Subject: Small remote-control loader for our range

Hello,

We are a small firm that builds desktop construction machines to order, each for one customer. We would like a palm-sized remote-control skid steer loader with a grapple bucket, driven from a phone over WiFi. We expect 60 a year. Customers choose their colours and later ask for single spare parts, so neither may mean a big outlay. It is a mid-priced product: cost matters, but it must work properly.

It will load dry gravel, rice and small blocks on desks and in trays indoors. It should carry 150 g, raise it through the full lift in 7 seconds or less, and tip it over a truck side 75 mm high. The grapple should open for a 40 mm block. We want at least 0.15 m/s on the flat, turning on the spot, and 7 mm of clearance under the body.

Parked with the arms down, it must fit a box 185 mm long, 105 mm wide and 115 mm high inside. It should weigh no more than 450 g.

Our customers have chargers for 7.4 V packs, so please stay with that voltage. Allow for an average draw of 4 W and a run of 24 minutes. People will drive it against a wall and hold the stick forward, or hold the lift at its end. Neither may damage it.

The power switch and the battery plug must be reached without tools. We load each customer's settings through a micro-USB cable, with the electronics left in place. Parts that wear should be replaceable with small hand tools.

Could you let us have a design?

Kind regards

**Design reasoning**

## What 150 g asks of a 440 g machine

The load is a third of the machine's weight, so tipping and lift torque lead the design. The worst case is arms level. The arms measure 101 mm from lift pivot to tilt axis, and a load in the middle of the bucket lies 24 mm further out. It asks 0.15 × 9.81 × 0.125 = 0.18 N m. Arms, bucket and claw bring this to an estimated 0.25 N m.

The lift pivot sits far back and high, at x = -8.5 from the rear axle and 59 mm up. Arms of that length then fold down beside the body, and at full lift they carry the tilt axis to 132 mm.

A printed body alone is too light at the back. A tungsten alloy bar of 14 × 14 × 26 mm, 84 g, goes in the tail, 70.5 mm behind the front axle. With it I estimate tipping at 248 g in the bucket's heel, 50 mm ahead of that axle. Without it the limit falls by 84 × 70.5 / 50 = 118 g, below the payload. In steel, only 42 g find room between lift motor seat, arm gear and tail wall. They would allow 189 g in the heel, but only 189 × 50 / 79 = 120 g at the lip, 79 mm ahead of the axle.

## Two motors for four wheels

Skid steering needs both wheels of a side driven together. A motor for each wheel does not fit: two 24 mm gearmotors end to end need 48 mm, and the body is 42 mm wide inside. For the same reason the two drive motors cannot share an axle. One lies at the rear facing left, the other at the front facing right, and a toothed belt drives the second wheel on each side.

A stock T5 belt of 165 mm on ten-tooth pulleys sets the wheelbase: (165 - 50) / 2 = 57.5 mm. Its steel cords keep their length, so there is no tensioner.

At 100 rpm, 42 mm tyres give π × 0.042 × 100 / 60 = 0.22 m/s. Turning on the spot is the hard case. With 0.59 kg and a friction of 0.8, scrubbing resists with 0.8 × 5.8 × 0.029 = 0.135 N m. Over a 69 mm track that is 2.0 N a side, or 0.041 N m at the wheels. The motor gives 0.03 steadily and 0.12 stalled, so a laden turn is a short-time load.

The axle bores are 16 mm. A 12 × 10 mm motor is 15.6 mm across its corners, so it passes through the wall. Bosses carry each bore out into the wheel, 10.4 mm long in all, and the wheel's hub runs in the bore as the outer journal. Plain greased bores suit these speeds. C-clips hold the shafts, which draw out with the motors in place.

## Lifting with a small gearmotor

A 9 g servo stalls at 0.15 N m and cannot lift the load directly. A 15 rpm gearmotor gives 0.08 N m steadily, also too little alone. Through 10 and 44 teeth at 85% it gives 0.08 × 4.4 × 0.85 = 0.30 N m, enough for the 0.25.

The large gear is a sector of 11 teeth. A whole one would reach 22.65 mm behind the pivot, to x = -31, and the tail ends at -25.5. Both arms key into the gear's hub with hexagons, so they rise together.

Held at its end stop, the motor must not break its own gears, which bear 0.25 N m. Its winding is 15 ohms; 12 ohms in series limit a full 8.4 V pack to 0.31 A, or 0.19 N m. The arms stop on the wheel wells below, and above by a rib on the gear's hub.

## Bucket and claw

Both need a controlled angle, so both use 9 g servos with built-in feedback. The tilt servo sits on the bucket's back with its output on the tilt axis and its horn screwed to the left arm. No linkage is needed. A load in mid-bucket asks 0.15 × 9.81 × 0.024 = 0.035 N m, and the bucket and claw about 0.01 more, against 0.05 rated. At the lip the load alone asks 0.15 × 9.81 × 0.043 = 0.063 N m, above that rating but well below the stall, so it may be held there only briefly.

The claw could be driven directly at its hinge too, but a 9 mm horn and a 26.5 mm rod double the torque when it is shut. That gives 0.30 N m at stall, or 6 N at tines 50 mm out, where a direct drive gives 3 N. The price is a rod outside the right cheek, with its screw 6.7 mm beyond the tyre.

## Making sixty a year in any colour

Some twenty different plastic pieces at 60 sets a year would not repay moulds. Filament printing needs no tooling, changes colour with the spool and makes single spares. In return each piece needs a face to stand on. Clips, arms and tines lie so that they bend along their layers, and the body's bores get crowns that print lying down.

Most pieces are PLA, which is stiff. Shafts, pinion and motor restraints are PETG, which stands more heat beside the motors. The tyres are silicone for grip, pressed in a plain two-plate mould parted between their two rows of lugs. The counterweight is tungsten alloy, bought cut and drilled to size. The carrier board is two-layer FR4.

Motors, servos, belts, electronic modules, pack and screws are bought.

## Power, and leads through a moving pivot

The run asks 4 W × 0.4 h = 1.6 Wh. A two-cell pack of 300 mAh holds 7.4 × 0.3 = 2.2 Wh, which leaves a quarter unused. It hangs under the cab roof, above the board.

The board carries a WiFi controller in sockets, two motor drivers and a 5 V converter. Each drive motor has a 0.2 A resettable fuse to cut a held stall; how soon it does so is to be tested.

Both servo leads leave through the right arm's pivot, bored 8.5 mm, where turning barely moves them. They then run in a channel 3.8 mm deep on the arm's inner face. Loops behind the bucket pay out as it dumps. The motor leads pass an eye in the housing that keeps them off the belt.

## Assembly and service

Belts drop into nests that hold them in line with the bores. Motors and shafts follow from outside, then clips, motor restraint and counterweight. The lift motor, wheel wells and arm gear come next. The gear lies in a saddle until the arms are pushed in. The left arm, the finished grapple and the right arm follow, then wheels, board, rear cover and cab.

Cab and rear cover share one hinge line and open by hand. The pack is unplugged to charge, and comes out with four roof screws.

## Check against the brief

- **Payload 150 g:** lift torque met by estimate, 0.25 N m, or 0.28 with the load at the lip, against 0.30 steadily and 0.64 stalled. Tipping is met by estimate at 248 g in the heel and 210 g in mid-bucket. At the lip, 248 × 50 / 79 = 157 g is too close to show it: it must be worked out again from weighed pieces, then tested. The lip leaves little in reserve, so curl the bucket and drive gently. With gravel the payload is missed: filled level, the bucket holds about 650 mm² × 77.6 mm = 50 cm³, some 80 g, so only dense blocks reach 150 g. Gravel would need 150 / 80 × 50 = 94 cm³. Scaled up to that, the 38 mm floor grows by 38 × (√(94 / 50) - 1) = 14 mm, and the lip then asks (150 × 93 - 248 × 50) / 70.5 = 22 g of added ballast, which brings the machine to some 464 g. Question to the buyer: must 150 g hold for loose loads too, even at that mass?
- **Lift in 7 s:** about 14°/s laden is expected over 72°, so 5 s; to be tested.
- **Tipping over 75 mm:** height met, with the teeth at 86 mm or more. At full height, floor 45° down, they reach only 9 mm ahead of the front tyres, so whether the load falls clear of the truck's side is to be tested; if not, longer arms are needed.
- **40 mm block:** met, the mouth opens 48 mm.
- **Speed:** met by rating, 0.22 against 0.15 m/s. Turning on the spot fully laden is to be tested; it asks 0.041 N m, against 0.03 steadily, so the motors' heating must be worked out.
- **Clearance:** met, 8.4 against 7 mm.
- **Parked size:** met, 167 × 93 × 102 in 185 × 105 × 115 mm.
- **Mass:** the pieces come to some 431 g by their volumes. Leads, solder and denser prints may bring it near 442 g, too near 450 to pass before it is weighed; if it is over, the housing's 4 mm walls must be thinned.
- **7.4 V:** met, two cells of 3.7 V; the buyer must say whether the chargers fit the pack's two-pole XH plug. **4 W and 24 minutes:** to be tested.
- **Held stalls:** limited by fuses and resistor, which the board's model does not show; to be tested. The lift motor would still be held at 0.19 N m against 0.08 steadily, so the controller is to cut it after 7 s in one direction, until the stick is reversed. Against a wall the tyres slip at 0.8 × 5.8 × 0.021 / 2 = 0.049 N m a motor, above its steady 0.03, yet it draws only 0.4 × 0.049 / 0.12 = 0.16 A, too little for the fuse. The drive needs a timed cut-off too, not designed yet.
- **Switch and plug without tools, micro-USB:** met, under the opened cab and, with the arms raised, through a notch in the nose.
- **Phone over WiFi:** the controller has the radio; its program and the phone's are still to be written.
- **Wear parts:** met with hand tools for tyres and clips. Each belt also loops round its drive motor's shaft, which ends inside the wall's bore, so changing it with that motor in place is to be tested. A new drive or lift motor must come with its leads soldered on, and a new servo's lead must be threaded through the arm with its contacts drawn from the plug. The pivot screws are locked with adhesive, so undoing them without harm to the plastic threads is to be tested.
- **Dry gravel and rice:** to be tested. Nothing is sealed; the wheel wells and a narrow gap round each axle boss only hold back part of the grit.
- **Colours and single spares:** met for the printed pieces. **Price:** not costed; to be worked out before release.

One more compromise: the bucket is 82 mm wide and the tyres 86 mm, so it leaves 2 mm of each track uncleared.

Next steps:

1. Get the buyer's answer on loose loads. A longer bucket needs a still heavier counterweight and goes past 450 g, so the model below has neither, and release waits for the answer.
2. Test tipping, with 150 g at the lip, and turning; release waits for it too.
3. Write the controller's and the phone's programs, with cut-offs for lift and drive, and test these with the stick held; release waits for this as well.

design.py (build123d, millimetres) builds the pieces and their assembly, and ends with product, the parts list, where each made piece names the folder of its shop programs. Its other words: bodies: what moves as one, the first standing still; joins: how the copies of a body hold; joints: a tree, each at 0 in the pose drawn; holds_by: the pair that keeps a setting, or hand, or load; stops: copies that meet at the end of a range; loops: pins that close a linkage; couples: gears, screws, belts and cables; followers: pushed along until they touch; rolls: how it runs on the floor; cables: drawn only; order: each copy with the way it comes from, and how far; show: about six seconds of the product at work; along: threaded on before the wire is fixed; limbs: a latch, tab or flap that bends as part of its piece; yearly: how many are made in a year; spec: the ratings, loads, sizes and flows of such a product; drives: what moves each axis; tools: tool points with their payload. Part 1 of 3:

FILE: design.py
"""Remote-control steer loader with a grapple bucket, filament-printed.

x runs forward from the rear axle, y to the machine's left, z up from the floor.
Side outlines are (x, z) points; `hand` is 1 on the left and -1 on the right.
"""

from math import acos, asin, atan2, cos, degrees, dist, hypot, pi, radians, sin, tan

from build123d import *


LEFT, RIGHT = 1, -1
HANDS = (RIGHT, LEFT)
UP = (Align.CENTER, Align.CENTER, Align.MIN)
DOWN = (Align.CENTER, Align.CENTER, Align.MAX)

# Printed fits and screws; faces that bear lie a whole number of layers above the printer's bed
PLAY = 0.3  # between pieces that move
END_PLAY = 0.4  # along a shaft
JOURNAL_PLAY = 0.3  # across a running bore; journals and gear teeth are greased with PTFE grease
PUSH = 0.2  # across a push fit
SNUG = 0.1  # across the lift's keys, which must not rock
LEAD_IN = 0.4
LAYER = 0.2
SCREW_D, PILOT_D, CLEAR_D, SINK_D, SINK = 2, 1.6, 2.3, 4.4, 1.8
SHORT, MIDDLE, PIVOT_L, LONG = 8, 10, 12, 16  # lengths of the screws; each bites two diameters deep
WHEEL_SCREW_D, WHEEL_PILOT_D, WHEEL_CLEAR_D = 2.6, 2.1, 2.9
LINK_SCREW_D, LINK_SCREW_L, LINK_PILOT_D, LINK_CLEAR_D = 1.6, 6, 1.2, 1.9
WASHER_D, WASHER_BORE, WASHER_T = 5, 2.2, 0.3
WAVE_T, WAVE_H = 0.1, 0.4  # the cab hinge's wave washers, at their working height
NUT_FLATS, NUT_H, NUT_COLLAR = 4, 1.6, (3.8, 2.2)  # M2, with a nylon insert
SET_SCREW_D, SET_SCREW_L, SET_SCREW_TIP, SET_SCREW_KEY = 3, 5, 2.3, 1.5
THIN_NUT_FLATS, THIN_NUT_H = 5.5, 1.5  # M3

# Axes
WHEELBASE = 57.5
TYRE_D, TYRE_W = 42, 17
AXLE_Z = TYRE_D / 2
LIFT = (-8.5, 59)
TILT = (85.5, 21)
HINGE = (-1.5, 80.5)  # of cab and rear cover
BUCKET_TILT, CAB_AJAR = 11, 4
LIFT_DOWN, LIFT_UP = -4, 68

# N20 gearmotor, to its catalogue sizes
MOTOR_W, MOTOR_H, GEARBOX_L, CAN_L = 12, 10, 9, 15
FRONT_PLATE, BACK_PLATE = 1.5, 1
MOTOR_BOSS_D, MOTOR_BOSS_H, MOTOR_HOLES = 4, 0.8, 9
MOTOR_SHAFT_D, MOTOR_FLAT, MOTOR_SHAFT_L, FLAT_START = 3, 2.5, 10, 1
TAG_X, TAG_L = 4, 3
MOTOR_L = GEARBOX_L + CAN_L

# 9 g servo: z = 0 under its ears, the output on the z axis, the lead at +x
SERVO_L, SERVO_W, SERVO_UP, SERVO_DOWN = 22.8, 12.2, 6.8, 15.9
SERVO_AXIS, EARS_L, EARS_T, EAR_PITCH = 6.1, 32.3, 2.5, 27.8
COLLAR_D, COLLAR_H, SPLINE_D, SPLINE_H, SPLINE_TEETH = 11.6, 4, 4.8, 3, 21
SERVO_MID = SERVO_AXIS - SERVO_L / 2
EAR_HOLES = (SERVO_MID + EAR_PITCH / 2, SERVO_MID - EAR_PITCH / 2)
SPLINE_TOP = SERVO_UP + COLLAR_H + SPLINE_H
SERVO_LEAD_Z = 4 - SERVO_DOWN
SERVO_ROOM = 0.5
HORN_TOP, HORN_T, HORN_HUB_D = SPLINE_TOP + 1.2, 1.5, 7
TILT_HORN_PIN, CLAW_HORN_PIN = 13, 9

# Housing
HALF, WALL, FLOOR, HOUSING_EDGE = 25, 4, 2, 0.6
INNER = HALF - WALL
BELLY_Z, REAR_X, FRONT_X, SILL_Z = 8.4, -25.5, 73, 34
KNUCKLE_R = 2.5
TOWER_TOP, TOWER_FOOT = (9.5, HINGE[1] + KNUCKLE_R), (14.3, 49.5)
SHOULDER, REAR_TOP, NOSE_TOP = (-15.8, 79.2), (REAR_X, 66.7), (68.5, 47.5)
NOSE = [(66, BELLY_Z), (FRONT_X, 17), (FRONT_X, 40), NOSE_TOP]
TAIL = [(REAR_X, 32), (-12, BELLY_Z)]
NOSE_WALL, TAIL_WALL = 2, 5.2
BORE_D = 16  # axles and arm pivots; it passes a gearmotor
AXLE_BOSS_D, AXLE_BOSS_Y = 20.6, 31.4  # carries each axle's bore on into its wheel, to under the tyre
HINGE_POCKET_W = 5.6
HINGE_BOSS = 3
CRADLE_Y, CRADLE_W, CRADLE_WALL = 13.6, 25, 2
MOTOR_Y = 13.2  # the drive motors' faces
RESTRAINT_Z = AXLE_Z + MOTOR_H / 2
RESTRAINT_T, RESTRAINT_W, SCREW_REACH = 2.4, 21, 9.5
RESTRAINT_SCREWS = [(WHEELBASE - SCREW_REACH, y) for y in (-7, 7)]
POST_W, POST_Y = 5, (16.1, 21.4)  # board posts
LEAD_EYE, EYE_Z, EYE_SLOT = (24.4, -19), 48, (4.4, 2.6)  # gathers the motor leads clear of the sill and the belt
USB_NOTCH, USB_NOTCH_Z = 13, 45.4  # passes a micro-USB plug

# Counterweight: square tungsten alloy bar in the tail, beside the arm gear
WEIGHT, WEIGHT_L, WEIGHT_Y, WEIGHT_PITCH, WEIGHT_SCREW_L = 14, 26, -5.1, 16, 22
WEIGHT_CLEAR_D = 2.4
WEIGHT_X = REAR_X + TAIL_WALL + PLAY + WEIGHT / 2
WEIGHT_SCREWS = [(WEIGHT_X, WEIGHT_Y + way * WEIGHT_PITCH / 2) for way in (-1, 1)]  # they clamp the restraint's tail too

# Wheel wells
WELL_Z, WELL_T, WELL_W, WELL_R, WELL_SWEEP, WELL_FRONT, WELL_RAKE = 43.4, 3, 15, 24.4, 53, 71, 1.3
WELL_SCREW, TAB_R, TAB_T = (WHEELBASE / 2, 36), 5.3, 4
LEDGE, LEDGE_L, LEDGE_X = 1.4, 12, 14  # the wells rest on these
WELL_BOSS = 2.6

# Axles, clips and belts
JOURNAL_D, GROOVE_D = BORE_D - JOURNAL_PLAY, 13
CLIP_T, CLIP_D, CLIP_MOUTH, CLIP_LAND = 1.4, 19, 12, 0.6
PRY_NOTCH, PRY_ANGLE = (1.1, 1.6), 72  # deep and wide, in each jaw
GROOVE_Y = INNER - END_PLAY - CLIP_T  # the face that the clip bears on
PULLEY_Y, PULLEY_LEAD_IN = 14.2, 0.8
BELT_PITCH, PULLEY_TEETH, BELT_BACK, BELT_W, BELT_Y = 5, 10, 1, 4, 15  # T5 belt of 33 teeth
BELT_TOOTH = (2.65, 1.78, 1.2)  # root, tip, height
BELT_GUARD = 0.4  # from the belt's back to its nest: a third of a tooth's height, so that no tooth can climb out
NEST_Y = GROOVE_Y - END_PLAY - PLAY  # the nests end short of the clip of an axle that is pushed inward
TAG_DISH = (5.2, 3.2, 2)  # in the idler's end: its radii at mouth and floor, and its depth
PITCH_R = BELT_PITCH * PULLEY_TEETH / (2 * pi)
PULLEY_R = PITCH_R - BELT_BACK / 2
AXLE_HEX, AXLE_HEX_L = 9, 5

# Wheels and tyres
WHEEL_Y, RIM_D = HALF + 1, 30.2
BOSS_GAP = 0.5  # round the housing's boss; it keeps grit from the journal
DISH = [(12.5, 0), (11.7, 0.8), (11.7, 4.6), (10.2, 4.6), (10.2, 7.6), (8.3, 7.6), (8.3, 9.2)]  # radius and depth
BEAD_H, BEAD_W = 0.7, 3
LUGS, LUG_H, LUG_GAP, TYRE_EDGE = 24, 1.3, 2.4, 0.5
TYRE_STRETCH = 0.7

# Lift gears
MODULE, PINION_TEETH, GEAR_TEETH, SHIFT, BACKLASH = 1, 10, 44, 0.35, 0.2
PINION_DROP, SECTOR_TEETH, SECTOR_LEAD = 21, 11, 3.5  # the mesh lies so many teeth past the sector's middle
GEAR_W, HUB_D, HUB_Y, HUB_WINDOW, WINDOW_ANGLE = 5, 18, 14.4, (9, 9), 45
PIVOT_HEX, PIVOT_END, PIVOT_BORE, GEAR_CLOCK = 12, 5.6, 8.5, 15  # the gear goes onto the arms' keys turned by this angle
LIFT_MOTOR_Y, SEAT_W = 8.9, 25
PINION_Y, PINION_W, PINION_HUB_D, PINION_HUB_L = 9.4, 5.6, 13, 5.6
NUT_SEAT, NUT_SLOT = 3.9, (6.5, 1.9)  # the set screw's nut bears so far from the axis
STOP_RIB, STOP_X = (3, 13.2), -7  # thick at its end, and its reach below the pivot; the face that it meets
SADDLE, SADDLE_X = 3.5, (-13, -3.3)  # two cheeks that hold the arm gear on its axis until the arms are in

# Arms, about the lift pivot
ARM_Y, ARM_T, ARM_HUB_R, ARM_TIP_R, ARM_EDGE = HALF + END_PLAY, 7.6, 9, 3.5, 0.4
ARM_LEAD_IN = 0.8  # on the inner edges, which slide past cab and nose
ARM_TOP = [(96, -24), (88, 1), (81, 7.5), (18, 14.5)]
ARM_UNDER = [(25.8, -3.6), (78, -5.4), (90.2, -27.2)]
ARM_TIP = (TILT[0] - LIFT[0], TILT[1] - LIFT[1])
SHANK_ANGLE = 97
RECESS_D, RECESS, LEAD_ANGLE, DIVE_AT = 15, 2.8, 15, 11.6
PLUG_SLOT = (4.8, 8.6)  # passes a servo plug
CHANNEL = [(21, 5.6), (74, 1.3), (93, -6.9)]
CHANNEL_W, ELBOW_W, CHANNEL_DEEP = 8.4, 7, 3.8
KEEPERS, KEEPER, KEEPER_SLIT = (28, 48, 68), (3, 1), 1.4  # bars over the channel; a lead slips in edgewise

# Cab, about its hinge, shut
CAB_WALL, ROOF_Z, ROOF_T, CAB_OPEN = 2, 15.5, 2.4, 55
CAB_HAUNCH, CAB_TAPER = 4.4, 44  # the side walls thicken toward the roof, to bear a grip
CAB_BACK = [(7, ROOF_Z), (4.6, 13.2), (2.3, 6.7), (0.6, 3.5), (0.6, KNUCKLE_R + 0.4)]
CAB_BROW, CAB_RAKE = 58.2, 13
WINDOW, WINDOW_PITCH, WINDOW_FIRST, COLUMNS, ROWS, LAST_ROW = (5.2, 4.8), (7.45, 7.4), (14, 12.3), 6, 6, 3.6
WINDOW_R = 0.4
VISOR, VISOR_Y = [(57.8, 12.4), (59, 12.4), (62.8, 13.3), (65, 14.7), (65, ROOF_Z), (57.8, ROOF_Z)], 22
LAMP_X, LAMP_Y, LAMP_Z, BEZEL_D, BEZEL_L, LAMP_D = 56, 13, 7.4, 9, 4, 3
CAB_KNUCKLE = 4.4
STAY_WEB, STAY_R, STAY_ANGLE, STAY_SPAN = 7.3, 11.5, -104, 24  # a finger under each knuckle stops the open cab
STAY_LUG_X, STAY_LUG_Y, STAY_LUG_Z = 10, 15.2, (65, 77.5)  # on a lug of the tower
BARB, BARB_L = [(22.7, 49), (23.4, 49.5), (23.4, 49.9), (22.2, 51.9)], 4  # (y, z) on the front posts; the cab's walls spring 0.4 over it and hold with 5 N
ROOF_SCREWS = [(x, y) for x in (12.3, 54.8) for y in (-17.5, 17.5)]
CEILING = ROOF_Z - ROOF_T

# Battery pack and its holder
PACK, PACK_X, PACK_SWELL = (44, 17, 12.5), 31.5, 1.3  # its holder leaves it a tenth of its thickness to swell
HOLDER_WALL, HOLDER_RAIL, HOLDER_ARM, STRAP_W, STRAP_X, HOLDER_BOSS = 1.4, 2.4, 4, 5, 15, (4.8, 7)

# Rear cover
COVER_T, LOUVRES, LOUVRE_H, LIP_H, COVER_OPEN = 3, 4, 0.9, 2, -56
VENT = (1.4, 32)  # between the lower louvres
TONGUE_Y, TONGUE_Z, TONGUE_T, TONGUE_END = 15.2, 38.6, 1.4, -8  # its catch, at the left wall
CATCH, CATCH_SLOPE, CATCH_H, CATCH_LAND = (-10, 37.2), 130, 0.75, 0.5  # the barb's tip, its face, and the ridge that it rides over

# Bucket, about the tilt axis, floor level
BUCKET_HALF, BUCKET_WALL, BUCKET_FLOOR, BUCKET_DECK = 41, 2.2, -12.7, -10.9
BACK_LEAN, BACK_OFF, BACK_WALL = 13, 5.5, 2.4
CLAW_PIN, CLAW_EAR_R, ROD_PIN, ROD_LOBE_R = (13.6, 21.2), 3, (22, 12.5), 2.4
ROD_LOBE_L = 7.4
LIP_X, LIP_BEVEL, LIP_EDGE, CHEEK_TOP = 43.3, 5, 0.6, (17.8, 19.9)
TEETH, TOOTH_W, TOOTH_L = 8, 5, 5
PANEL_EDGE, PANEL_R, PANEL_DEEP = 2.5, 3, 0.7
LUG_W, LUG_R, EAR_POST = 7, 3.5, 7.5
SKID_X, SKID_T = -4.5, 1.4  # the floor runs on behind the heel, under the tilt servo's lead
TILT_SERVO_Y = ARM_Y - HORN_TOP  # its horn lies against the left arm

# Claw, about its hinge, shut
CLAW_HALF = BUCKET_HALF - BUCKET_WALL - PLAY
RIBS, RIB_W, CLAW_HUB_R, CLAW_PLATE, TINE_R = 4, 10, 2.6, 2.4, 0.4
RIB_OUTER = [(41.6, -27.6), (44.5, -23.4), (42.2, -8.9), (17.2, 12.8), (11.6, 11.5)]  # wide open on the curled bucket, it clears the arms
RIB_INNER = [(15.2, 9.4), (39.5, -11.4), (41.5, -23.5), (40.7, -27.3)]
CLAW_SERVO, CLAW_SERVO_ANGLE, CLAW_SERVO_Y = (25.2, 7.2), 136, -29.5
CLAW_CRADLE = 19
CLAW_GUSSET = [(3.5, RIB_W - CLAW_HALF), (16.5, -14)]  # (x, y) of its inner edge
LEAD_SLOT = (2, 3)  # its floor beyond the lead's middle, and its width
ROD_L, ROD_W, ROD_T, ROD_BOW, ROD_EYE_R = 26.5, 4.4, 3.2, 5, 3.2  # 24 N at the servo's stall

# Carrier board, about the middle of its rear screws
BOARD_X, BOARD_Z, BOARD_T, PIN = 17.8, 64, 1.6, 2.54
BOARD_SCREWS = [(x, y) for x in (0, 46) for y in (-18.6, 18.6)]
BOARD_OUTLINE = [(-9, -18), (-2.9, -18), (-2.9, -21.4), (2.9, -21.4), (2.9, -18), (43.1, -18), (43.1, -21.4), (49, -21.4), (49, 21.4), (-2.9, 21.4), (-2.9, 8.5), (-9, 8.5)]
CONTROLLER, CONTROLLER_AT, CONTROLLER_PINS, CONTROLLER_ROWS = (48.3, 25.4), (23.5, 3), 19, 9 * PIN
SOCKET_H, BAR_H, PIN_W, CONTACT_W, PIN_OUT, PIN_TAIL = 8.5, 2.5, 0.64, 0.58, 6, 3
DRIVER, DRIVER_AT, DRIVER_ROWS = (18.5, 16), [(0.9, 0.6), (20.2, 0.6)], 6 * PIN
CONVERTER, CONVERTER_AT = (7.5, 14, 10.1), (34.2, -0.5)
SWITCH, SWITCH_AT, SWITCH_TRAVEL, SWITCH_PITCH = (6.9, 12.7, 8), (45.2, 3), 4, 4.7
BLOCK_PITCH, BLOCK_FRONT, BLOCK_BACK, BLOCK_H, BLOCK_WIRE_Z = 5, 4, 3.6, 10, 3.6
BLOCK_AT = [(23 + (k - 1.5) * (2 * BLOCK_PITCH + 0.1), -14) for k in range(4)]
SERVO_HEADER_AT, LAMP_HEADER_AT, PACK_SOCKET_AT = [(8, 18.6), (17.2, 18.6)], (25.2, 18.6), (35, 18.1)
PLUG_H, PACK_SOCKET, PACK_PITCH, PACK_PLUG_H = 14, (7.4, 5.8, 7), 2.5, 7.8


def polar(r, angle, about=(0, 0)):
    return about[0] + r * cos(radians(angle)), about[1] + r * sin(radians(angle))


def bearing(start, end):
    return degrees(atan2(end[1] - start[1], end[0] - start[0]))


def turned(point, angle, about=(0, 0)):
    """A point of a frame that stands at `about`, turned by `angle`."""
    return polar(hypot(*point), bearing((0, 0), point) + angle, about)


def seen_from(origin, point):
    return point[0] - origin[0], point[1] - origin[1]


def tangent(centre, r, point, way):
    """Where a line from the point touches the circle; way 1 lies counter-clockwise of the point."""
    return polar(r, bearing(centre, point) + way * degrees(acos(r / dist(centre, point))), centre)


def inset(points, by):
    """The corners of a counter-clockwise outline moved inward, by one distance for each edge."""
    corners = []
    for k, corner in enumerate(points):
        before, after = radians(bearing(points[k - 1], corner)), radians(bearing(corner, points[(k + 1) % len(points)]))
        a, b, turn = by[k - 1], by[k], sin(after - before)
        corners.append((corner[0] + (a * cos(after) - b * cos(before)) / turn, corner[1] + (a * sin(after) - b * sin(before)) / turn))
    return corners


def side(y):
    """The plane for a side outline; extrusions from it run to the right."""
    return Plane.XZ.offset(-y)


def band(hand, near, far):
    """The plane from which an extrusion by far - near fills that band on one hand."""
    return side(max(hand * near, hand * far))


def across(point, y, hand, angle=0):
    """A place on a side outline whose z axis points out to that hand."""
    return Plane((point[0], y, point[1]), x_dir=(cos(radians(angle)), 0, sin(radians(angle))), z_dir=(0, hand, 0)).location


def pitched(point, angle=0):
    """A place in the middle plane, nose up by the angle."""
    return Location((point[0], 0, point[1]), (0, -angle, 0))


def row(count, pitch):
    return [(k - (count - 1) / 2) * pitch for k in range(count)]


# Places that follow from the sizes
GEAR_CENTRES = MODULE * (PINION_TEETH + GEAR_TEETH) / 2
MESH_ANGLE = -degrees(asin(PINION_DROP / GEAR_CENTRES))
GEAR_ANGLE = MESH_ANGLE - SECTOR_LEAD * 360 / GEAR_TEETH  # of the sector's middle
LIFT_MOTOR = polar(GEAR_CENTRES, MESH_ANGLE, LIFT)
SEAT_TOP = LIFT_MOTOR[1] + MOTOR_H / 2
SEAT_Y, SEAT_L = (LIFT_MOTOR_Y - RESTRAINT_W / 2) / 2, LIFT_MOTOR_Y + RESTRAINT_W / 2
SET_SCREW_Z = PINION_W + PINION_HUB_L / 2 + SNUG / 2
CLAW_HINGE = turned(CLAW_PIN, BUCKET_TILT, TILT)
ROD_FOOT = turned(ROD_PIN, BUCKET_TILT, TILT)
CLAW_OUTPUT = turned(CLAW_SERVO, 0, CLAW_HINGE)
SPAN = dist(CLAW_OUTPUT, ROD_FOOT)
CLAW_HORN_ANGLE = bearing(CLAW_OUTPUT, ROD_FOOT) - degrees(acos((CLAW_HORN_PIN**2 + SPAN**2 - ROD_L**2) / (2 * CLAW_HORN_PIN * SPAN)))
ROD_HEAD = polar(CLAW_HORN_PIN, CLAW_HORN_ANGLE, CLAW_OUTPUT)
ROD_Y = -CLAW_SERVO_Y + HORN_TOP + PUSH
ROD_SPACER = ROD_Y - BUCKET_HALF - PLAY
CAB_KNUCKLE_Y = INNER - HINGE_BOSS - CAB_KNUCKLE  # the hinge screws draw the knuckles against the bosses

# Pins of the parts that are soldered through the board
CONTROLLER_ROW = [(x, 0) for x in row(CONTROLLER_PINS, PIN)]
SOCKET_AT = [(CONTROLLER_AT[0], CONTROLLER_AT[1] + y) for y in (CONTROLLER_ROWS / 2, -CONTROLLER_ROWS / 2)]
DRIVER_PINS = [(x, y) for x in row(2, DRIVER_ROWS) for y in row(6, PIN)]
CONVERTER_PINS = [(0, y) for y in row(3, PIN)]
SWITCH_PINS = [(0, y) for y in row(3, SWITCH_PITCH)]
BLOCK_PINS = [(x, 0) for x in row(2, BLOCK_PITCH)]
SERVO_PINS, LAMP_PINS = ([(x, 0) for x in row(count, PIN)] for count in (3, 2))
PACK_PINS = [(x, 0) for x in row(2, PACK_PITCH)]
PIN_DRILL, BLOCK_DRILL, SWITCH_DRILL = 1, 1.3, 1.6
BOARD_DRILLS = [  # places, pins, drill
    (SOCKET_AT, CONTROLLER_ROW, PIN_DRILL),
    (DRIVER_AT, DRIVER_PINS, PIN_DRILL),
    ([CONVERTER_AT], CONVERTER_PINS, PIN_DRILL),
    ([SWITCH_AT], SWITCH_PINS, SWITCH_DRILL),
    (BLOCK_AT, BLOCK_PINS, BLOCK_DRILL),
    (SERVO_HEADER_AT, SERVO_PINS, PIN_DRILL),
    ([LAMP_HEADER_AT], LAMP_PINS, PIN_DRILL),
    ([PACK_SOCKET_AT], PACK_PINS, PIN_DRILL),
]


# ---------------------------------------------------------------- body


def make_housing():
    slope_start = tangent(HINGE, KNUCKLE_R, SHOULDER, -1)
    floor, lip, tail, shelf = BELLY_Z + FLOOR, REAR_X + COVER_T, REAR_X + TAIL_WALL, -CLIP_D / 2 - END_PLAY
    nose = inset([*TAIL, *NOSE, (REAR_X, NOSE_TOP[1])], [0, FLOOR, NOSE_WALL, NOSE_WALL, NOSE_WALL, 1.5, 0])[2:-1]
    with BuildPart() as housing:
        with BuildSketch(side(0)):
            with BuildLine():
                Polyline(slope_start, SHOULDER, REAR_TOP, *TAIL, *NOSE, TOWER_FOOT, TOWER_TOP, (HINGE[0], TOWER_TOP[1]))
                RadiusArc((HINGE[0], TOWER_TOP[1]), slope_start, -KNUCKLE_R)
            make_face()
        extrude(amount=HALF, both=True)
        chamfer([edge for face in housing.faces().filter_by(Axis.Y) for edge in face.edges()], HOUSING_EDGE)
        with BuildSketch(side(0)):  # the tub, open at the top and behind the towers, with a shelf in the tail; the cover shuts on the sill's lip
            sill = [(REAR_X - 1, SILL_Z), (lip, SILL_Z), (lip, SILL_Z + LIP_H), (tail, SILL_Z + LIP_H)]
            Polygon((tail, RESTRAINT_Z), (shelf, RESTRAINT_Z), (shelf, floor), *nose, (nose[-1][0], 90), (REAR_X - 1, 90), *sill, align=None)
        extrude(amount=INNER, both=True, mode=Mode.SUBTRACT)

        with BuildSketch(Plane.XY.offset(floor)):  # motor cradles, whose ends guide the belts
            for start, end in ((shelf, 0), (WHEELBASE - CRADLE_W / 2, WHEELBASE)):
                with Locations((start, 0)):
                    Rectangle(end - start + MOTOR_W / 2 + CRADLE_WALL, 2 * CRADLE_Y, align=(Align.MIN, Align.CENTER))
            with Locations((LIFT_MOTOR[0] + SEAT_W / 2, 0)):  # a rib under the lift motor's seat
                Rectangle(CRADLE_WALL, RESTRAINT_W, align=(Align.MAX, Align.CENTER))
        extrude(amount=RESTRAINT_Z - floor)
        for hand in HANDS:
            with BuildSketch(band(hand, CRADLE_Y, NEST_Y)):  # nests, which hold each belt's ends in line with the bores
                nest = PITCH_R + BELT_BACK / 2 + BELT_GUARD
                Polygon((shelf, floor), (0, floor), (0, RESTRAINT_Z), (shelf, RESTRAINT_Z), align=None)
                Polygon((WHEELBASE, floor), *nose[:2], (nose[1][0], AXLE_Z), (WHEELBASE, AXLE_Z), align=None)
                with Locations((WHEELBASE / 2, AXLE_Z)):
                    SlotCenterToCenter(WHEELBASE, 2 * nest, mode=Mode.SUBTRACT)
                    Rectangle(WHEELBASE + 2 * nest, nest, align=(Align.CENTER, Align.MIN), mode=Mode.SUBTRACT)
            extrude(amount=NEST_Y - CRADLE_Y)
        with BuildSketch(band(LEFT, TONGUE_Y, INNER)):  # keeper for the rear cover's catch
            foot = (shelf, CATCH[1] - PLAY)
            crest = polar((PLAY + CATCH_H) / sin(radians(CATCH_SLOPE)), CATCH_SLOPE, foot)
            Polygon((tail, RESTRAINT_Z), (shelf, RESTRAINT_Z), foot, crest, (crest[0] - CATCH_LAND, crest[1]), sill[-1], align=None)
        extrude(amount=INNER - TONGUE_Y)
        with Locations((FRONT_X, CONTROLLER_AT[1], USB_NOTCH_Z)):
            Box(20, USB_NOTCH, 5, align=UP, mode=Mode.SUBTRACT)
        for x, hand in ((0, LEFT), (WHEELBASE, RIGHT)):  # N20 pockets, with a step that stops the can; the motors find their own line in them
            with Locations((x, hand * (MOTOR_Y - MOTOR_L + 15), RESTRAINT_Z)):
                Box(MOTOR_W + PUSH, 30, MOTOR_H, align=DOWN, mode=Mode.SUBTRACT)
            with Locations((x, 0, RESTRAINT_Z)):
                Box(MOTOR_W + PUSH, 2 * CRADLE_Y, MOTOR_H - 2, align=DOWN, mode=Mode.SUBTRACT)
        with Locations(*[(x, y, RESTRAINT_Z) for x, y in RESTRAINT_SCREWS + WEIGHT_SCREWS]):
            Hole(PILOT_D / 2, SHORT)

        for x, y in BOARD_SCREWS:  # board posts, on gussets
            hand, top = (LEFT if y > 0 else RIGHT), BOARD_Z
            with BuildSketch(Plane.YZ.offset(BOARD_X + x)):
                post = [(POST_Y[0], 46), (INNER, 40), (POST_Y[1], 40), (POST_Y[1], top), (POST_Y[0], top)]
                Polygon(*[(hand * a, z) for a, z in post][::hand], align=None)
            extrude(amount=POST_W / 2, both=True)
            with Locations((BOARD_X + x, y, top)):
                Hole(PILOT_D / 2, SHORT)
        with BuildSketch(Plane.YZ.offset(BOARD_X)):  # the lead eye, which runs on from the right rear post
            Polygon((-INNER, 40), (-POST_Y[0], 46), (-POST_Y[0], EYE_Z), (-INNER, EYE_Z), align=None)
        extrude(amount=LEAD_EYE[0] - BOARD_X + EYE_SLOT[0] / 2 + 2)
        with Locations((*LEAD_EYE, EYE_Z)):
            Box(*EYE_SLOT, 8, align=DOWN, mode=Mode.SUBTRACT)

        for hand in HANDS:
            with BuildSketch(Plane.YZ.offset(WELL_SCREW[0])):
                Polygon(*[(hand * a, z) for a, z in ((HALF, WELL_Z - LEDGE), (HALF + LEDGE, WELL_Z), (HALF, WELL_Z))][::hand], align=None)
            ledge = extrude(amount=LEDGE_L / 2, both=True, mode=Mode.PRIVATE)
            with Locations((-LEDGE_X, 0, 0), (LEDGE_X, 0, 0)):
                add(ledge)
            for (x, z), reach in ((HINGE, HINGE_BOSS), (WELL_SCREW, WELL_BOSS)):  # screw bosses, on gussets
                with BuildSketch(Plane.YZ.offset(x)):
                    gusset = [(INNER - reach, z - KNUCKLE_R), (INNER, z - KNUCKLE_R - reach), (INNER, z), (INNER - reach, z)]
                    Polygon(*[(hand * a, b) for a, b in gusset][::hand], align=None)
                extrude(amount=KNUCKLE_R, both=True)
                with Locations(across((x, z), hand * INNER, hand)):
                    Cylinder(KNUCKLE_R, reach, align=DOWN)
            with BuildSketch(band(hand, HALF - SINK - WAVE_H, HALF)):  # pocket for the hinge screw's head and washer
                with Locations(HINGE):
                    Circle(HINGE_POCKET_W / 2)
                    Rectangle(HINGE_POCKET_W, HINGE_POCKET_W, align=(Align.CENTER, Align.MIN))
            extrude(amount=SINK + WAVE_H, mode=Mode.SUBTRACT)
            with BuildSketch(band(hand, INNER - HINGE_BOSS, HALF)):
                with Locations(HINGE):
                    Circle(CLEAR_D / 2)
                with Locations(WELL_SCREW):
                    Circle(PILOT_D / 2)
            extrude(amount=WALL + HINGE_BOSS, mode=Mode.SUBTRACT)
            with BuildSketch(Plane.YZ.offset(BOARD_X + BOARD_SCREWS[-1][0] - POST_W / 2)):  # barb for the cab
                barb = [(INNER, WELL_Z), (BARB[0][0], WELL_Z), *BARB, (INNER, BARB[-1][1])]
                Polygon(*[(hand * a, z) for a, z in barb][::hand], align=None)
            extrude(amount=BARB_L)
            with BuildSketch(band(hand, STAY_LUG_Y, INNER)):  # lug for the cab's stay, sloped underneath to print
                near, far = (polar(r, STAY_ANGLE + CAB_AJAR + CAB_OPEN, HINGE) for r in (STAY_WEB + 2 * PLAY, STAY_R + 2 * PLAY))
                low, high = STAY_LUG_Z
                Polygon(near, far, (far[0], low), (STAY_LUG_X, low), (STAY_LUG_X, high), (near[0] + high - near[1], high), align=None)
            extrude(amount=INNER - STAY_LUG_Y)
            with BuildSketch(Plane.YZ.offset(far[0])):
                slope = [(STAY_LUG_Y, low), (INNER, low), (STAY_LUG_Y, low + INNER - STAY_LUG_Y)]
                Polygon(*[(hand * a, z) for a, z in slope][::hand], align=None)
            extrude(amount=STAY_LUG_X - far[0], mode=Mode.SUBTRACT)
            with Locations(*[across((x, AXLE_Z), hand * AXLE_BOSS_Y, hand) for x in (0, WHEELBASE)]):  # axle bosses
                Cylinder(AXLE_BOSS_D / 2, AXLE_BOSS_Y - HALF, align=DOWN)
                Cone(BORE_D / 2 - LEAD_IN, BORE_D / 2 + LEAD_IN, 2 * LEAD_IN, align=DOWN, mode=Mode.SUBTRACT)
            with BuildSketch(band(hand, INNER, AXLE_BOSS_Y)):  # running bores, their crowns flattened to print lying
                with Locations((0, AXLE_Z), (WHEELBASE, AXLE_Z), LIFT):
                    Circle(BORE_D / 2)
                    crown = BORE_D / 2 / cos(radians(22.5))
                    Polygon((0, 0), polar(BORE_D / 2, 45), polar(crown, 67.5), polar(crown, 112.5), polar(BORE_D / 2, 135), align=None)
            extrude(amount=AXLE_BOSS_Y - INNER, mode=Mode.SUBTRACT)
        with Locations((BOARD_X + BOARD_OUTLINE[0][0] - PLAY, 0, BOARD_Z)):  # the board's tail comes down past the lugs
            Box(POST_W, 2 * (PLAY - BOARD_OUTLINE[0][1]), HINGE[1] - BOARD_Z, align=(Align.MIN, Align.CENTER, Align.MIN), mode=Mode.SUBTRACT)
    return housing.part


def make_right_wheel_well():
    """About its screw, on the housing's face."""
    top, centre = WELL_Z - WELL_SCREW[1], seen_from(WELL_SCREW, (0, WELL_Z - WELL_R))
    front, outer = WELL_FRONT - WELL_SCREW[0], WELL_R + WELL_T
    with BuildPart() as well:
        with BuildSketch(side(0)):
            with BuildLine():
                Polyline(polar(WELL_R, 90, centre), (front, top), (front - WELL_RAKE, top + WELL_T), polar(outer, 90, centre))
                CenterArc(centre, outer, 90, WELL_SWEEP)
                Line(polar(outer, 90 + WELL_SWEEP, centre), polar(WELL_R, 90 + WELL_SWEEP, centre))
                CenterArc(centre, WELL_R, 90, WELL_SWEEP)
            make_face()
        extrude(amount=WELL_W, dir=(0, -1, 0))
        chamfer(well.faces().sort_by(Axis.Y)[0].edges(), LEAD_IN)
        with BuildSketch(side(0)):
            Circle(TAB_R)
            Rectangle(2 * TAB_R, top, align=(Align.CENTER, Align.MIN))
            Circle(CLEAR_D / 2, mode=Mode.SUBTRACT)
        extrude(amount=TAB_T)
    return well.part


def make_left_wheel_well():
    return mirror(make_right_wheel_well(), Plane.XZ)


def make_motor_restraint():
    """Clamps both drive motors and seats the lift motor; its underside lies on z = 0, the rear axle at x = 0."""
    height = SEAT_TOP - RESTRAINT_Z
    with BuildPart() as restraint:
        with BuildSketch():
            tail = WEIGHT_X - WEIGHT / 2
            with Locations((tail, 0)):
                RectangleRounded(WHEELBASE - tail + MOTOR_W / 2 + CRADLE_WALL, RESTRAINT_W, 1.5, align=(Align.MIN, Align.CENTER))
            with Locations((tail, WEIGHT_Y)):  # under the counterweight, clear of the belt
                RectangleRounded(-tail - CLIP_D / 2, WEIGHT_L, 1.5, align=(Align.MIN, Align.CENTER))
            with Locations(*RESTRAINT_SCREWS, *WEIGHT_SCREWS):
                Circle(CLEAR_D / 2, mode=Mode.SUBTRACT)
        extrude(amount=RESTRAINT_T)
        with Locations((LIFT_MOTOR[0], SEAT_Y, 0)):
            Box(SEAT_W, SEAT_L, height, align=UP)
        with Locations((LIFT_MOTOR[0], LIFT_MOTOR_Y - GEARBOX_L / 2, height)):  # N20 pocket
            Box(MOTOR_W + PUSH, GEARBOX_L, MOTOR_H, align=DOWN, mode=Mode.SUBTRACT)
        with BuildSketch(side(LIFT_MOTOR_Y)):  # its round bed for the can leaves a shoulder that stops the gearbox
            with Locations((LIFT_MOTOR[0], height - MOTOR_H / 2)):
                Circle((MOTOR_W + PUSH) / 2)
                Rectangle(MOTOR_W + PUSH, MOTOR_H, align=(Align.CENTER, Align.MIN))
                Rectangle(SEAT_W, MOTOR_H, mode=Mode.INTERSECT)
        extrude(amount=RESTRAINT_W, mode=Mode.SUBTRACT)
        with Locations(*[(LIFT_MOTOR[0] + x, SEAT_Y, height) for x in (-SCREW_REACH, SCREW_REACH)]):
            Hole(PILOT_D / 2, SHORT)
    return restraint.part


def make_lift_restraint():
    """Clamps the lift motor, and carries the arm gear's saddle and the arms' upper stop; its underside lies on z = 0."""
    pivot = seen_from((LIFT_MOTOR[0], SEAT_TOP), LIFT)
    rear, front, stop = (x - LIFT_MOTOR[0] for x in (*SADDLE_X, STOP_X))
    with BuildPart() as restraint:
        with BuildSketch():
            Rectangle(SEAT_W, SEAT_L)
            with GridLocations(2 * SCREW_REACH, 1, 2, 1):
                Circle(CLEAR_D / 2, mode=Mode.SUBTRACT)
        extrude(amount=RESTRAINT_T)
        with BuildSketch(side(0)):
            high = pivot[1] - HUB_D / 2 + SADDLE / 4
            Polygon((rear, 0), (front, 0), (front, high), (rear, high), align=None)
            with Locations(pivot):
                Circle(HUB_D / 2 + PLAY, mode=Mode.SUBTRACT)
        extrude(amount=SEAT_L / 2, both=True)
        with Locations((stop, 0, 0)):  # the gear's rib swings between the cheeks
            Box(stop - rear, SEAT_L - 2 * SADDLE, high, align=(Align.MAX, Align.CENTER, Align.MIN), mode=Mode.SUBTRACT)
    return restraint.part


def make_counterweight():
    """It lies on z = 0."""
    with BuildPart() as weight:
        Box(WEIGHT, WEIGHT_L, WEIGHT, align=UP)
        with GridLocations(1, WEIGHT_PITCH, 1, 2):
            Hole(WEIGHT_CLEAR_D / 2)
    return weight.part


def make_cab():
    rake = tan(radians(CAB_RAKE))
    foot, nose, corner = (seen_from(HINGE, p) for p in (TOWER_FOOT, NOSE_TOP, TOWER_TOP))
    sill = lambda x: (x, foot[1] + (x - foot[0]) * (nose[1] - foot[1]) / (nose[0] - foot[0]))
    outline = [*CAB_BACK, (corner[0] + LEAD_IN, CAB_BACK[-1][1]), sill(foot[0] + LEAD_IN), sill(CAB_BROW + (ROOF_Z - nose[1]) * rake), (CAB_BROW, ROOF_Z)]
    with BuildPart() as cab:
        with BuildSketch(side(0)):
            Polygon(*outline, align=None)
        extrude(amount=HALF, both=True)
        with BuildSketch(side(0)):  # open below and in front
            back = [(x + CAB_WALL + 0.2, z) for x, z in CAB_BACK[1:]]
            Polygon((back[0][0], CEILING), *back[1:], (back[-1][0], -40), (80, -40), (80, CEILING), align=None)
        extrude(amount=HALF - CAB_HAUNCH, both=True, mode=Mode.SUBTRACT)
        with BuildSketch(Plane.YZ.offset(back[0][0])):
            wall = [(HALF - CAB_WALL, -40), (HALF - CAB_WALL, CEILING - CAB_TAPER), (HALF - CAB_HAUNCH, CEILING)]
            Polygon(*wall, *[(-y, z) for y, z in wall[::-1]], align=None)
        extrude(amount=80, mode=Mode.SUBTRACT)
        with BuildSketch(side(0)) as lattice:
            for line in range(ROWS):
                top, high = WINDOW_FIRST[1] - line * WINDOW_PITCH[1], LAST_ROW if line == ROWS - 1 else WINDOW[1]
                start = WINDOW_FIRST[0] + line * WINDOW_PITCH[1] * rake
                with Locations(*[(start + column * WINDOW_PITCH[0], top) for column in range(COLUMNS)]):
                    Polygon((0, 0), (high * rake, -high), (high * rake + WINDOW[0], -high), (WINDOW[0], 0), align=None)
            fillet(lattice.vertices(), WINDOW_R)
        extrude(amount=HALF, both=True, mode=Mode.SUBTRACT)

        with BuildSketch(side(0)):
            Polygon(*VISOR, align=None)
        extrude(amount=VISOR_Y, both=True)
        with BuildSketch(Plane.YZ.offset(LAMP_X)):  # lamp bezels, hanging from the roof
            with GridLocations(2 * LAMP_Y, 1, 2, 1):
                with Locations((0, LAMP_Z)):
                    Circle(BEZEL_D / 2)
                    Rectangle(BEZEL_D, CEILING - LAMP_Z, align=(Align.CENTER, Align.MIN))
        extrude(amount=BEZEL_L)
        with Locations(*[Location((LAMP_X + BEZEL_L, y, LAMP_Z), (0, 90, 0)) for y in row(2, 2 * LAMP_Y)]):
            CounterSinkHole((LAMP_D + PUSH) / 2, BEZEL_D / 2 - 1.2, BEZEL_L, 90)
        for hand in HANDS:
            with BuildSketch(band(hand, CAB_KNUCKLE_Y, CAB_KNUCKLE_Y + CAB_KNUCKLE)):
                Circle(KNUCKLE_R)
                with BuildLine():  # the stay's finger, on a web that runs up to the roof
                    root, tip, heel = polar(STAY_WEB, STAY_ANGLE), polar(STAY_R, STAY_ANGLE), polar(STAY_R, STAY_ANGLE - STAY_SPAN)
                    Polyline((STAY_WEB, 0), (STAY_WEB, CEILING), (back[0][0], CEILING), CAB_BACK[2], tangent((0, 0), KNUCKLE_R, CAB_BACK[2], 1), heel, tip, root)
                    RadiusArc(root, (STAY_WEB, 0), -STAY_WEB)
                make_face()
                Circle(PILOT_D / 2, mode=Mode.SUBTRACT)
            extrude(amount=CAB_KNUCKLE)
            with BuildSketch(Plane.YZ.offset(BOARD_X + BOARD_SCREWS[-1][0] - POST_W / 2 - HINGE[0] - PLAY)):  # groove for the housing's barb
                Polygon(*[(hand * (y + PUSH / 2), z - HINGE[1]) for y, z in BARB][::hand], align=None)
            extrude(amount=BARB_L + 2 * PLAY, mode=Mode.SUBTRACT)
        with Locations(*[(x, y, CEILING) for x, y in ROOF_SCREWS]):
            Cylinder(HOLDER_BOSS[0] / 2 + PLAY, CEILING, align=DOWN, mode=Mode.SUBTRACT)  # the holder's front bosses pass the bezels
            Hole(CLEAR_D / 2, ROOF_T)
    return cab.part


def make_battery_holder():
    """Its top lies on z = 0, over the middle of the pack."""
    length, width, height = PACK[0] + 2 * PLAY, PACK[1] + 2 * PLAY, PACK[2] + PACK_SWELL
    screws = [(x - PACK_X, y) for x, y in ROOF_SCREWS]
    with BuildPart() as holder:
        with BuildSketch():
            Rectangle(length + 2 * HOLDER_WALL, width + 2 * HOLDER_WALL)
            (rear, reach), (front, _) = screws[1], screws[-1]
            with Locations((rear, 0)):
                Rectangle(HOLDER_BOSS[0], 2 * reach)
            with Locations((STRAP_X, 0)):  # the front arms go round the lamps, so that the holder comes down past them
                Rectangle(STRAP_W, 2 * reach + HOLDER_ARM)
                with GridLocations(1, 2 * reach, 1, 2):
                    Rectangle(front - STRAP_X, HOLDER_ARM, align=(Align.MIN, Align.CENTER))
        extrude(amount=-HOLDER_RAIL)
        with Locations(*screws):
            Cylinder(HOLDER_BOSS[0] / 2, HOLDER_BOSS[1], align=DOWN)
            Hole(PILOT_D / 2)
        with GridLocations(2 * STRAP_X, 1, 2, 1):
            Box(STRAP_W, width + 2 * HOLDER_WALL, height + HOLDER_WALL, align=DOWN)
        Box(length + 2 * HOLDER_WALL, STRAP_W, height / 2 + HOLDER_RAIL, align=DOWN)  # end stops; the leads pass beside them
        Box(length, width, height, align=DOWN, mode=Mode.SUBTRACT)
    return holder.part


def make_rear_cover():
    shoulder, brow, foot = (seen_from(HINGE, p) for p in (SHOULDER, REAR_TOP, (REAR_X, SILL_Z + PLAY)))
    start = tangent((0, 0), KNUCKLE_R, shoulder, -1)
    inside = inset([start, shoulder, brow, foot, (0, foot[1])], [COVER_T, COVER_T, COVER_T, 0, 0])
    slant = bearing(shoulder, brow)
    with BuildPart() as cover:
        with BuildSketch(side(0)):
            Polygon(start, shoulder, brow, foot, *inside[3:0:-1], polar(COVER_T, bearing(start, (0, 0)), start), align=None)
            Circle(KNUCKLE_R)
            with Locations(*[Location(polar(dist(shoulder, brow) * (k + 0.5) / LOUVRES, slant, shoulder), slant) for k in range(LOUVRES)]):
                Polygon((-1.5, 0.1), (0.6, -LOUVRE_H), (1.3, -LOUVRE_H), (1.3, 0.1), align=None)
            with Locations(foot):  # finger lip
                Polygon((0, 0), (0, 2 * LIP_H), (-LIP_H, LIP_H), (-LIP_H, 0), align=None)
        extrude(amount=INNER - PLAY, both=True)
        with BuildSketch(Plane.XY.offset(foot[1])):  # the lip's ends are bevelled
            for hand in HANDS:
                bevel = [(foot[0], INNER - PLAY), (foot[0] - LIP_H, INNER - PLAY), (foot[0] - LIP_H, INNER - PLAY - 2 * LIP_H)]
                Polygon(*[(x, hand * y) for x, y in bevel][::hand], align=None)
        extrude(amount=2 * LIP_H, mode=Mode.SUBTRACT)
        with BuildSketch(side(0)):  # vents
            with Locations(*[Location(polar(dist(shoulder, brow) * k / LOUVRES + VENT[0] / 2, slant, shoulder), slant) for k in (2, 3)]):
                Rectangle(VENT[0], 3 * COVER_T)
        extrude(amount=VENT[1] / 2, both=True, mode=Mode.SUBTRACT)
        with BuildSketch(band(LEFT, TONGUE_Y, INNER - PLAY)):  # a tongue whose barb drops behind the housing's keeper; 4 N at the lip opens it
            under, tip = TONGUE_Z - HINGE[1], seen_from(HINGE, CATCH)
            end, heel = TONGUE_END - HINGE[0], polar((under - tip[1]) / sin(radians(CATCH_SLOPE)), CATCH_SLOPE, tip)
            Polygon((inside[3][0], under), heel, tip, (tip[0] + CATCH_LAND, tip[1]), (end, under), (end, under + TONGUE_T), (inside[3][0], under + TONGUE_T), align=None)
        extrude(amount=INNER - PLAY - TONGUE_Y)
        for hand in HANDS:
            with BuildSketch(Plane.XY.offset(-10)):  # room for the cab's knuckle and the housing's boss
                notch = [(KNUCKLE_R + 1, CAB_KNUCKLE_Y - PLAY), (KNUCKLE_R + 1, INNER), (-6, INNER), (-6, CAB_KNUCKLE_Y - PLAY)]
                Polygon(*[(x, hand * y) for x, y in notch][::hand], align=None)
            extrude(amount=20, mode=Mode.SUBTRACT)
            with Locations(across((0, 0), hand * (HALF - SINK), hand)):
                Hole(CLEAR_D / 2, LONG + 1)
    return cover.part


# ---------------------------------------------------------------- running gear


def d_bore(play):
    """The section of the N20's D shaft."""
    with BuildSketch() as bore:
        Circle((MOTOR_SHAFT_D + play) / 2)
        with Locations((0, MOTOR_FLAT - MOTOR_SHAFT_D / 2 + play / 2)):
            Rectangle(2 * MOTOR_SHAFT_D, MOTOR_SHAFT_D, align=(Align.CENTER, Align.MIN), mode=Mode.SUBTRACT)
    return bore.sketch


def belt_tooth(play=0):
    """A tooth that hangs from the belt's pitch line toward -y."""
    root, tip, height = BELT_TOOTH
    under = -BELT_BACK / 2
    return [(-(root + play) / 2, 0), (-(root + play) / 2, under), (-(tip + play) / 2, under - height - play / 2), ((tip + play) / 2, under - height - play / 2), ((root + play) / 2, under), ((root + play) / 2, 0)]


def journal(start, end):
    """The half section of a journal with its clip groove, from the groove outward; heights count from `start` in y."""
    groove = GROOVE_Y - start
    return [(GROOVE_D / 2, groove), (GROOVE_D / 2, groove + CLIP_LAND), (JOURNAL_D / 2, INNER - start), (JOURNAL_D / 2, end - start)]


def axle(driven):
    """From the pulley's end along z."""
    shoulder, top = WHEEL_Y - PUSH, WHEEL_Y + AXLE_HEX_L - PULLEY_Y
    with BuildPart() as shaft:
        with BuildSketch():
            Circle(PULLEY_R)
            with PolarLocations(PITCH_R, PULLEY_TEETH, 90):
                Polygon(*[(y, -x) for x, y in belt_tooth(PLAY)], align=None, mode=Mode.SUBTRACT)
        extrude(amount=GROOVE_Y - PULLEY_Y)
        with BuildSketch(Plane.XZ):  # the pulley's end is tapered to lift the belt onto it
            Polygon((PULLEY_R - PULLEY_LEAD_IN, 0), (PITCH_R, 0), (PITCH_R, PULLEY_LEAD_IN + BELT_BACK / 2), align=None)
        revolve(axis=Axis.Z, mode=Mode.SUBTRACT)
        with BuildSketch(Plane.XZ):
            Polygon((0, GROOVE_Y - PULLEY_Y), *journal(PULLEY_Y, shoulder), (0, shoulder - PULLEY_Y), align=None)
        revolve(axis=Axis.Z)
        with BuildSketch(Plane.XY.offset(shoulder - PULLEY_Y)):
            RegularPolygon(AXLE_HEX / 2, 6, major_radius=False)
        extrude(amount=top - shoulder + PULLEY_Y)
        chamfer(shaft.edges().group_by(Axis.Z)[-1], LEAD_IN)
        with Locations((0, 0, top)):
            Hole(WHEEL_PILOT_D / 2, MIDDLE - 2)
        if driven:  # it slides on the N20's D shaft, so that it draws out through the wall when its clip is off
            extrude(d_bore(PUSH), amount=MOTOR_SHAFT_L - FLAT_START + END_PLAY + PUSH, mode=Mode.SUBTRACT)
            Cone(MOTOR_BOSS_D / 2 + LEAD_IN, MOTOR_SHAFT_D / 2 - 0.6, 1.5, align=UP, mode=Mode.SUBTRACT)  # a push on the wheel goes into the housing, not into the gearbox
        else:  # pushed inward, it clears the solder tags of the motor in line with it
            Cone(*TAG_DISH, align=UP, mode=Mode.SUBTRACT)
    return shaft.part


def make_drive_shaft():
    return axle(driven=True)


def make_idler_shaft():
    return axle(driven=False)


def make_c_clip():
    """It bears on z = 0 and opens toward +x."""
    slope = (JOURNAL_D - GROOVE_D) / 2 / (CLIP_T + END_PLAY - CLIP_LAND)
    bore = GROOVE_D / 2 + 0.05
    with BuildPart() as clip:
        with BuildSketch(Plane.XZ):
            Polygon((bore, 0), (CLIP_D / 2, 0), (CLIP_D / 2, CLIP_T), (bore + slope * (CLIP_T - CLIP_LAND), CLIP_T), (bore, CLIP_LAND), align=None)
        revolve(axis=Axis.Z)
        with BuildSketch():  # mouth with a lead-in
            throat, flare = (3.6, CLIP_MOUTH / 2), polar(10, 25, (3.6, CLIP_MOUTH / 2))
            Polygon((0, -throat[1]), (throat[0], -throat[1]), (flare[0], -flare[1]), flare, throat, (0, throat[1]), align=None)
            with Locations(*[Location(polar(CLIP_D / 2, angle), angle) for angle in (PRY_ANGLE, -PRY_ANGLE)]):  # notches for a small screwdriver
                Rectangle(2 * PRY_NOTCH[0], PRY_NOTCH[1])
        extrude(amount=CLIP_T, mode=Mode.SUBTRACT)
        with BuildSketch(Plane.YZ):  # the jaws are bevelled like the groove's flank, so that they spread no further there than at its floor
            top = CLIP_MOUTH / 2 + slope * (CLIP_T - CLIP_LAND)
            Polygon((-throat[1], CLIP_LAND), (throat[1], CLIP_LAND), (top, CLIP_T), (-top, CLIP_T), align=None)
        extrude(amount=CLIP_D / 2, mode=Mode.SUBTRACT)
    return clip.part


def belt_places():
    """Each tooth's place on the pitch line, from the top of the rear pulley forward."""
    turn, places = pi * PITCH_R, []
    for k in range(round(2 * (WHEELBASE + turn) / BELT_PITCH)):
        lap, run = divmod(k * BELT_PITCH, WHEELBASE + turn)
        angle = -degrees(max(run - WHEELBASE, 0) / PITCH_R)
        point = polar(PITCH_R, 90 + angle, ((min(run / WHEELBASE, 1) - 0.5) * WHEELBASE, 0))
        places.append(Location(turned(point, 180 * lap), angle + 180 * lap))
    return places


def make_belt():
    with BuildPart() as belt:
        with BuildSketch():
            SlotCenterToCenter(WHEELBASE, 2 * PITCH_R + BELT_BACK)
            SlotCenterToCenter(WHEELBASE, 2 * PULLEY_R, mode=Mode.SUBTRACT)
            with Locations(*belt_places()):
                Polygon(*belt_tooth(), align=None)
        extrude(amount=BELT_W / 2, both=True)
    return belt.part


def bead(rim, middle):
    """The half section of the tyre's bead, and of its groove in the rim."""
    return [(rim, middle - BEAD_W / 2), (rim - BEAD_H, middle - BEAD_W / 2 + BEAD_H), (rim - BEAD_H, middle + BEAD_W / 2 - BEAD_H), (rim, middle + BEAD_W / 2)]

def make_wheel():
    """Its back lies on z = 0; a groove there takes the housing's boss, in which the hub runs as the axle's outer journal."""
    rim, dish = RIM_D / 2, [(r, TYRE_W - depth) for r, depth in DISH]
    hub, skirt, deep = JOURNAL_D / 2, AXLE_BOSS_D / 2 + BOSS_GAP, AXLE_BOSS_Y + END_PLAY - WHEEL_Y
    groove = [(hub - LEAD_IN, 0), (hub, LEAD_IN), (hub, deep), (skirt, deep), (skirt, 0)]
    with BuildPart() as wheel:
        with BuildSketch(Plane.XZ):
            Polygon((0, 0), *groove, (rim - LEAD_IN, 0), (rim, LEAD_IN), *bead(rim, TYRE_W / 2), (rim, TYRE_W - LEAD_IN), (rim - LEAD_IN, TYRE_W), *dish, (0, dish[-1][1]), align=None)
        revolve(axis=Axis.Z)
        with BuildSketch():
            RegularPolygon((AXLE_HEX + PUSH) / 2, 6, major_radius=False)
        extrude(amount=AXLE_HEX_L, mode=Mode.SUBTRACT)
        chamfer(wheel.edges().group_by(Axis.Z)[0].filter_by(GeomType.LINE), LEAD_IN)
        with Locations((0, 0, AXLE_HEX_L)):  # a slot, then a square, so that the socket's roof prints as bridges
            Box(WHEEL_CLEAR_D, AXLE_HEX + PUSH, LAYER, align=UP, mode=Mode.SUBTRACT)
            Box(WHEEL_CLEAR_D, WHEEL_CLEAR_D, 2 * LAYER, align=UP, mode=Mode.SUBTRACT)
        Hole(WHEEL_CLEAR_D / 2 - 0.05)
    return wheel.part


def make_tyre():
    rim, crown, half = (RIM_D - TYRE_STRETCH) / 2, TYRE_D / 2, TYRE_W / 2
    with BuildPart() as tyre:
        with BuildSketch(Plane.XZ):
            wall = [(crown, half - TYRE_EDGE), (crown - TYRE_EDGE, half), (rim + TYRE_EDGE, half), (rim, half - TYRE_EDGE)]
            Polygon(*wall, *bead(rim, 0)[::-1], *[(r, -z) for r, z in wall[::-1]], align=None)
        revolve(axis=Axis.Z)
        for way, stagger in ((1, 180 / LUGS), (-1, 0)):  # two staggered rows of lugs
            with BuildSketch():
                with PolarLocations(crown, LUGS, stagger):
                    Polygon((-LUG_H, 0.25 - LUG_GAP / 2), (0.2, -LUG_GAP / 2), (0.2, LUG_GAP / 2), (-LUG_H, LUG_GAP / 2 - 0.25), align=None)
            extrude(amount=way * half, mode=Mode.SUBTRACT)
    return tyre.part


# ---------------------------------------------------------------- lift


def gear_teeth(teeth, shift, angles):
    """Involute teeth, 20 degrees, at those angles, and the radius of their root circle, which is not drawn."""
    pressure, pitch = radians(20), MODULE * teeth / 2
    base, tip, root = pitch * cos(pressure), pitch + MODULE * (1 + shift), pitch - MODULE * (1.25 - shift)
    involute = lambda angle: tan(angle) - angle
    thickness = MODULE * (pi / 2 + 2 * shift * tan(pressure)) - BACKLASH / 2
    half = lambda r: degrees(thickness / (2 * pitch) + involute(pressure) - involute(acos(min(base / r, 1))))
    low = max(base, root)
    radii = [low + (tip - low) * share for share in (0, 0.2, 0.55, 1)]
    with BuildSketch() as tooth:
        with BuildLine():
            flanks = [[polar(r, way * half(r)) for r in radii] for way in (-1, 1)]
            for flank in flanks:
                Spline(*flank)
            RadiusArc(flanks[0][-1], flanks[1][-1], -tip)
            Polyline(flanks[0][0], polar(root - 0.5, -half(low)), polar(root - 0.5, half(low)), flanks[1][0])
        make_face()
    with BuildSketch() as toothed:
        with Locations(*[Location((0, 0), angle) for angle in angles]):
            add(tooth.sketch)
    return toothed.sketch, root


def make_lift_pinion():
    """Its teeth start on z = 0. A set screw in a trapped nut bears on the shaft's flat, so that steel takes the edge load and nothing rocks."""
    teeth, root = gear_teeth(PINION_TEETH, SHIFT, [k * 360 / PINION_TEETH for k in range(PINION_TEETH)])
    with BuildPart() as pinion:
        with BuildSketch():
            Circle(root)
            add(teeth)
        extrude(amount=PINION_W)
        with Locations((0, 0, PINION_W)):
            Cylinder(PINION_HUB_D / 2, PINION_HUB_L, align=UP)
        extrude(d_bore(SNUG), amount=PINION_W + PINION_HUB_L, mode=Mode.SUBTRACT)
        Cone(MOTOR_BOSS_D / 2 + 2 * PLAY, MOTOR_SHAFT_D / 2 - 0.6, 1.7, align=UP, mode=Mode.SUBTRACT)  # clears the gearbox's boss
        with Locations((0, NUT_SEAT, PINION_W)):
            Box(*NUT_SLOT, PINION_HUB_L, align=(Align.CENTER, Align.MAX, Align.MIN), mode=Mode.SUBTRACT)
        with Locations(Location((0, PINION_HUB_D / 2, SET_SCREW_Z), (-90, 0, 0))):
            Hole((SET_SCREW_D + PUSH) / 2, PINION_HUB_D / 2)
    return pinion.part


def make_arm_gear():
    """A sector on a hollow hub that keys the arms together; the sector hangs toward -y, its outer face on z = 0."""
    step = 360 / GEAR_TEETH
    angles = [GEAR_ANGLE - GEAR_CLOCK + angle for angle in row(SECTOR_TEETH, step)]
    teeth, root = gear_teeth(GEAR_TEETH, -SHIFT, angles)
    first, last = angles[0] - step / 2, angles[-1] + step / 2
    face, (thick, reach) = STOP_X - LIFT[0], STOP_RIB
    rib_w = SEAT_L - 2 * (SADDLE + END_PLAY + PUSH)
    rib = [turned(corner, -GEAR_CLOCK - LIFT_UP) for corner in ((face - thick, -reach), (face, -reach), (face, 0))]
    with BuildPart() as gear:
        with BuildSketch():
            with BuildLine():
                CenterArc((0, 0), root, first, last - first)
                Polyline(polar(root, last), polar(HUB_D / 2 - 1, last + 50), polar(HUB_D / 2 - 1, first - 50), polar(root, first))
            make_face()
            add(teeth)
        extrude(amount=GEAR_W, dir=(0, 0, 1))
        Cylinder(HUB_D / 2, 2 * HUB_Y, rotation=(0, 0, 120), align=UP)
        with BuildPart():  # this rib meets the lift motor's restraint at full lift; sloped underneath to print
            with BuildSketch(Plane.XY.offset(HUB_Y - SEAT_Y - rib_w / 2)):
                Polygon(tangent((0, 0), HUB_D / 2, rib[0], -1), *rib, align=None)
            extrude(amount=rib_w, dir=(0, 0, 1))
            with Locations((0, 0, HUB_Y - SEAT_Y - rib_w / 2)):
                Cone(HUB_D / 2 - PUSH, HUB_D / 2 - PUSH + rib_w, rib_w, align=UP, mode=Mode.INTERSECT)
        with BuildSketch():
            RegularPolygon((PIVOT_HEX + SNUG) / 2, 6, major_radius=False, rotation=-GEAR_CLOCK)
        extrude(amount=2 * HUB_Y, mode=Mode.SUBTRACT)
        chamfer([edge for end in (0, -1) for edge in gear.faces().sort_by(Axis.Z)[end].inner_wires()[0].edges()], LEAD_IN)
        with BuildSketch(Plane.YZ.rotated((0, 0, WINDOW_ANGLE - GEAR_CLOCK))):  # the servo leads leave here; gabled to print upright
            wide, high = HUB_WINDOW[0] / 2, HUB_WINDOW[1] / 2
            with Locations((0, HUB_Y)):
                Polygon((-wide, -high), (wide, -high), (wide, high - 2), (0, high + wide - 2), (-wide, high - 2), align=None)
        extrude(amount=HUB_D, mode=Mode.SUBTRACT)
        chamfer(gear.edges(Select.LAST).filter_by(Axis.Z).sort_by_distance((0, 0, HUB_Y))[-2:], 0.6)
    return gear.part
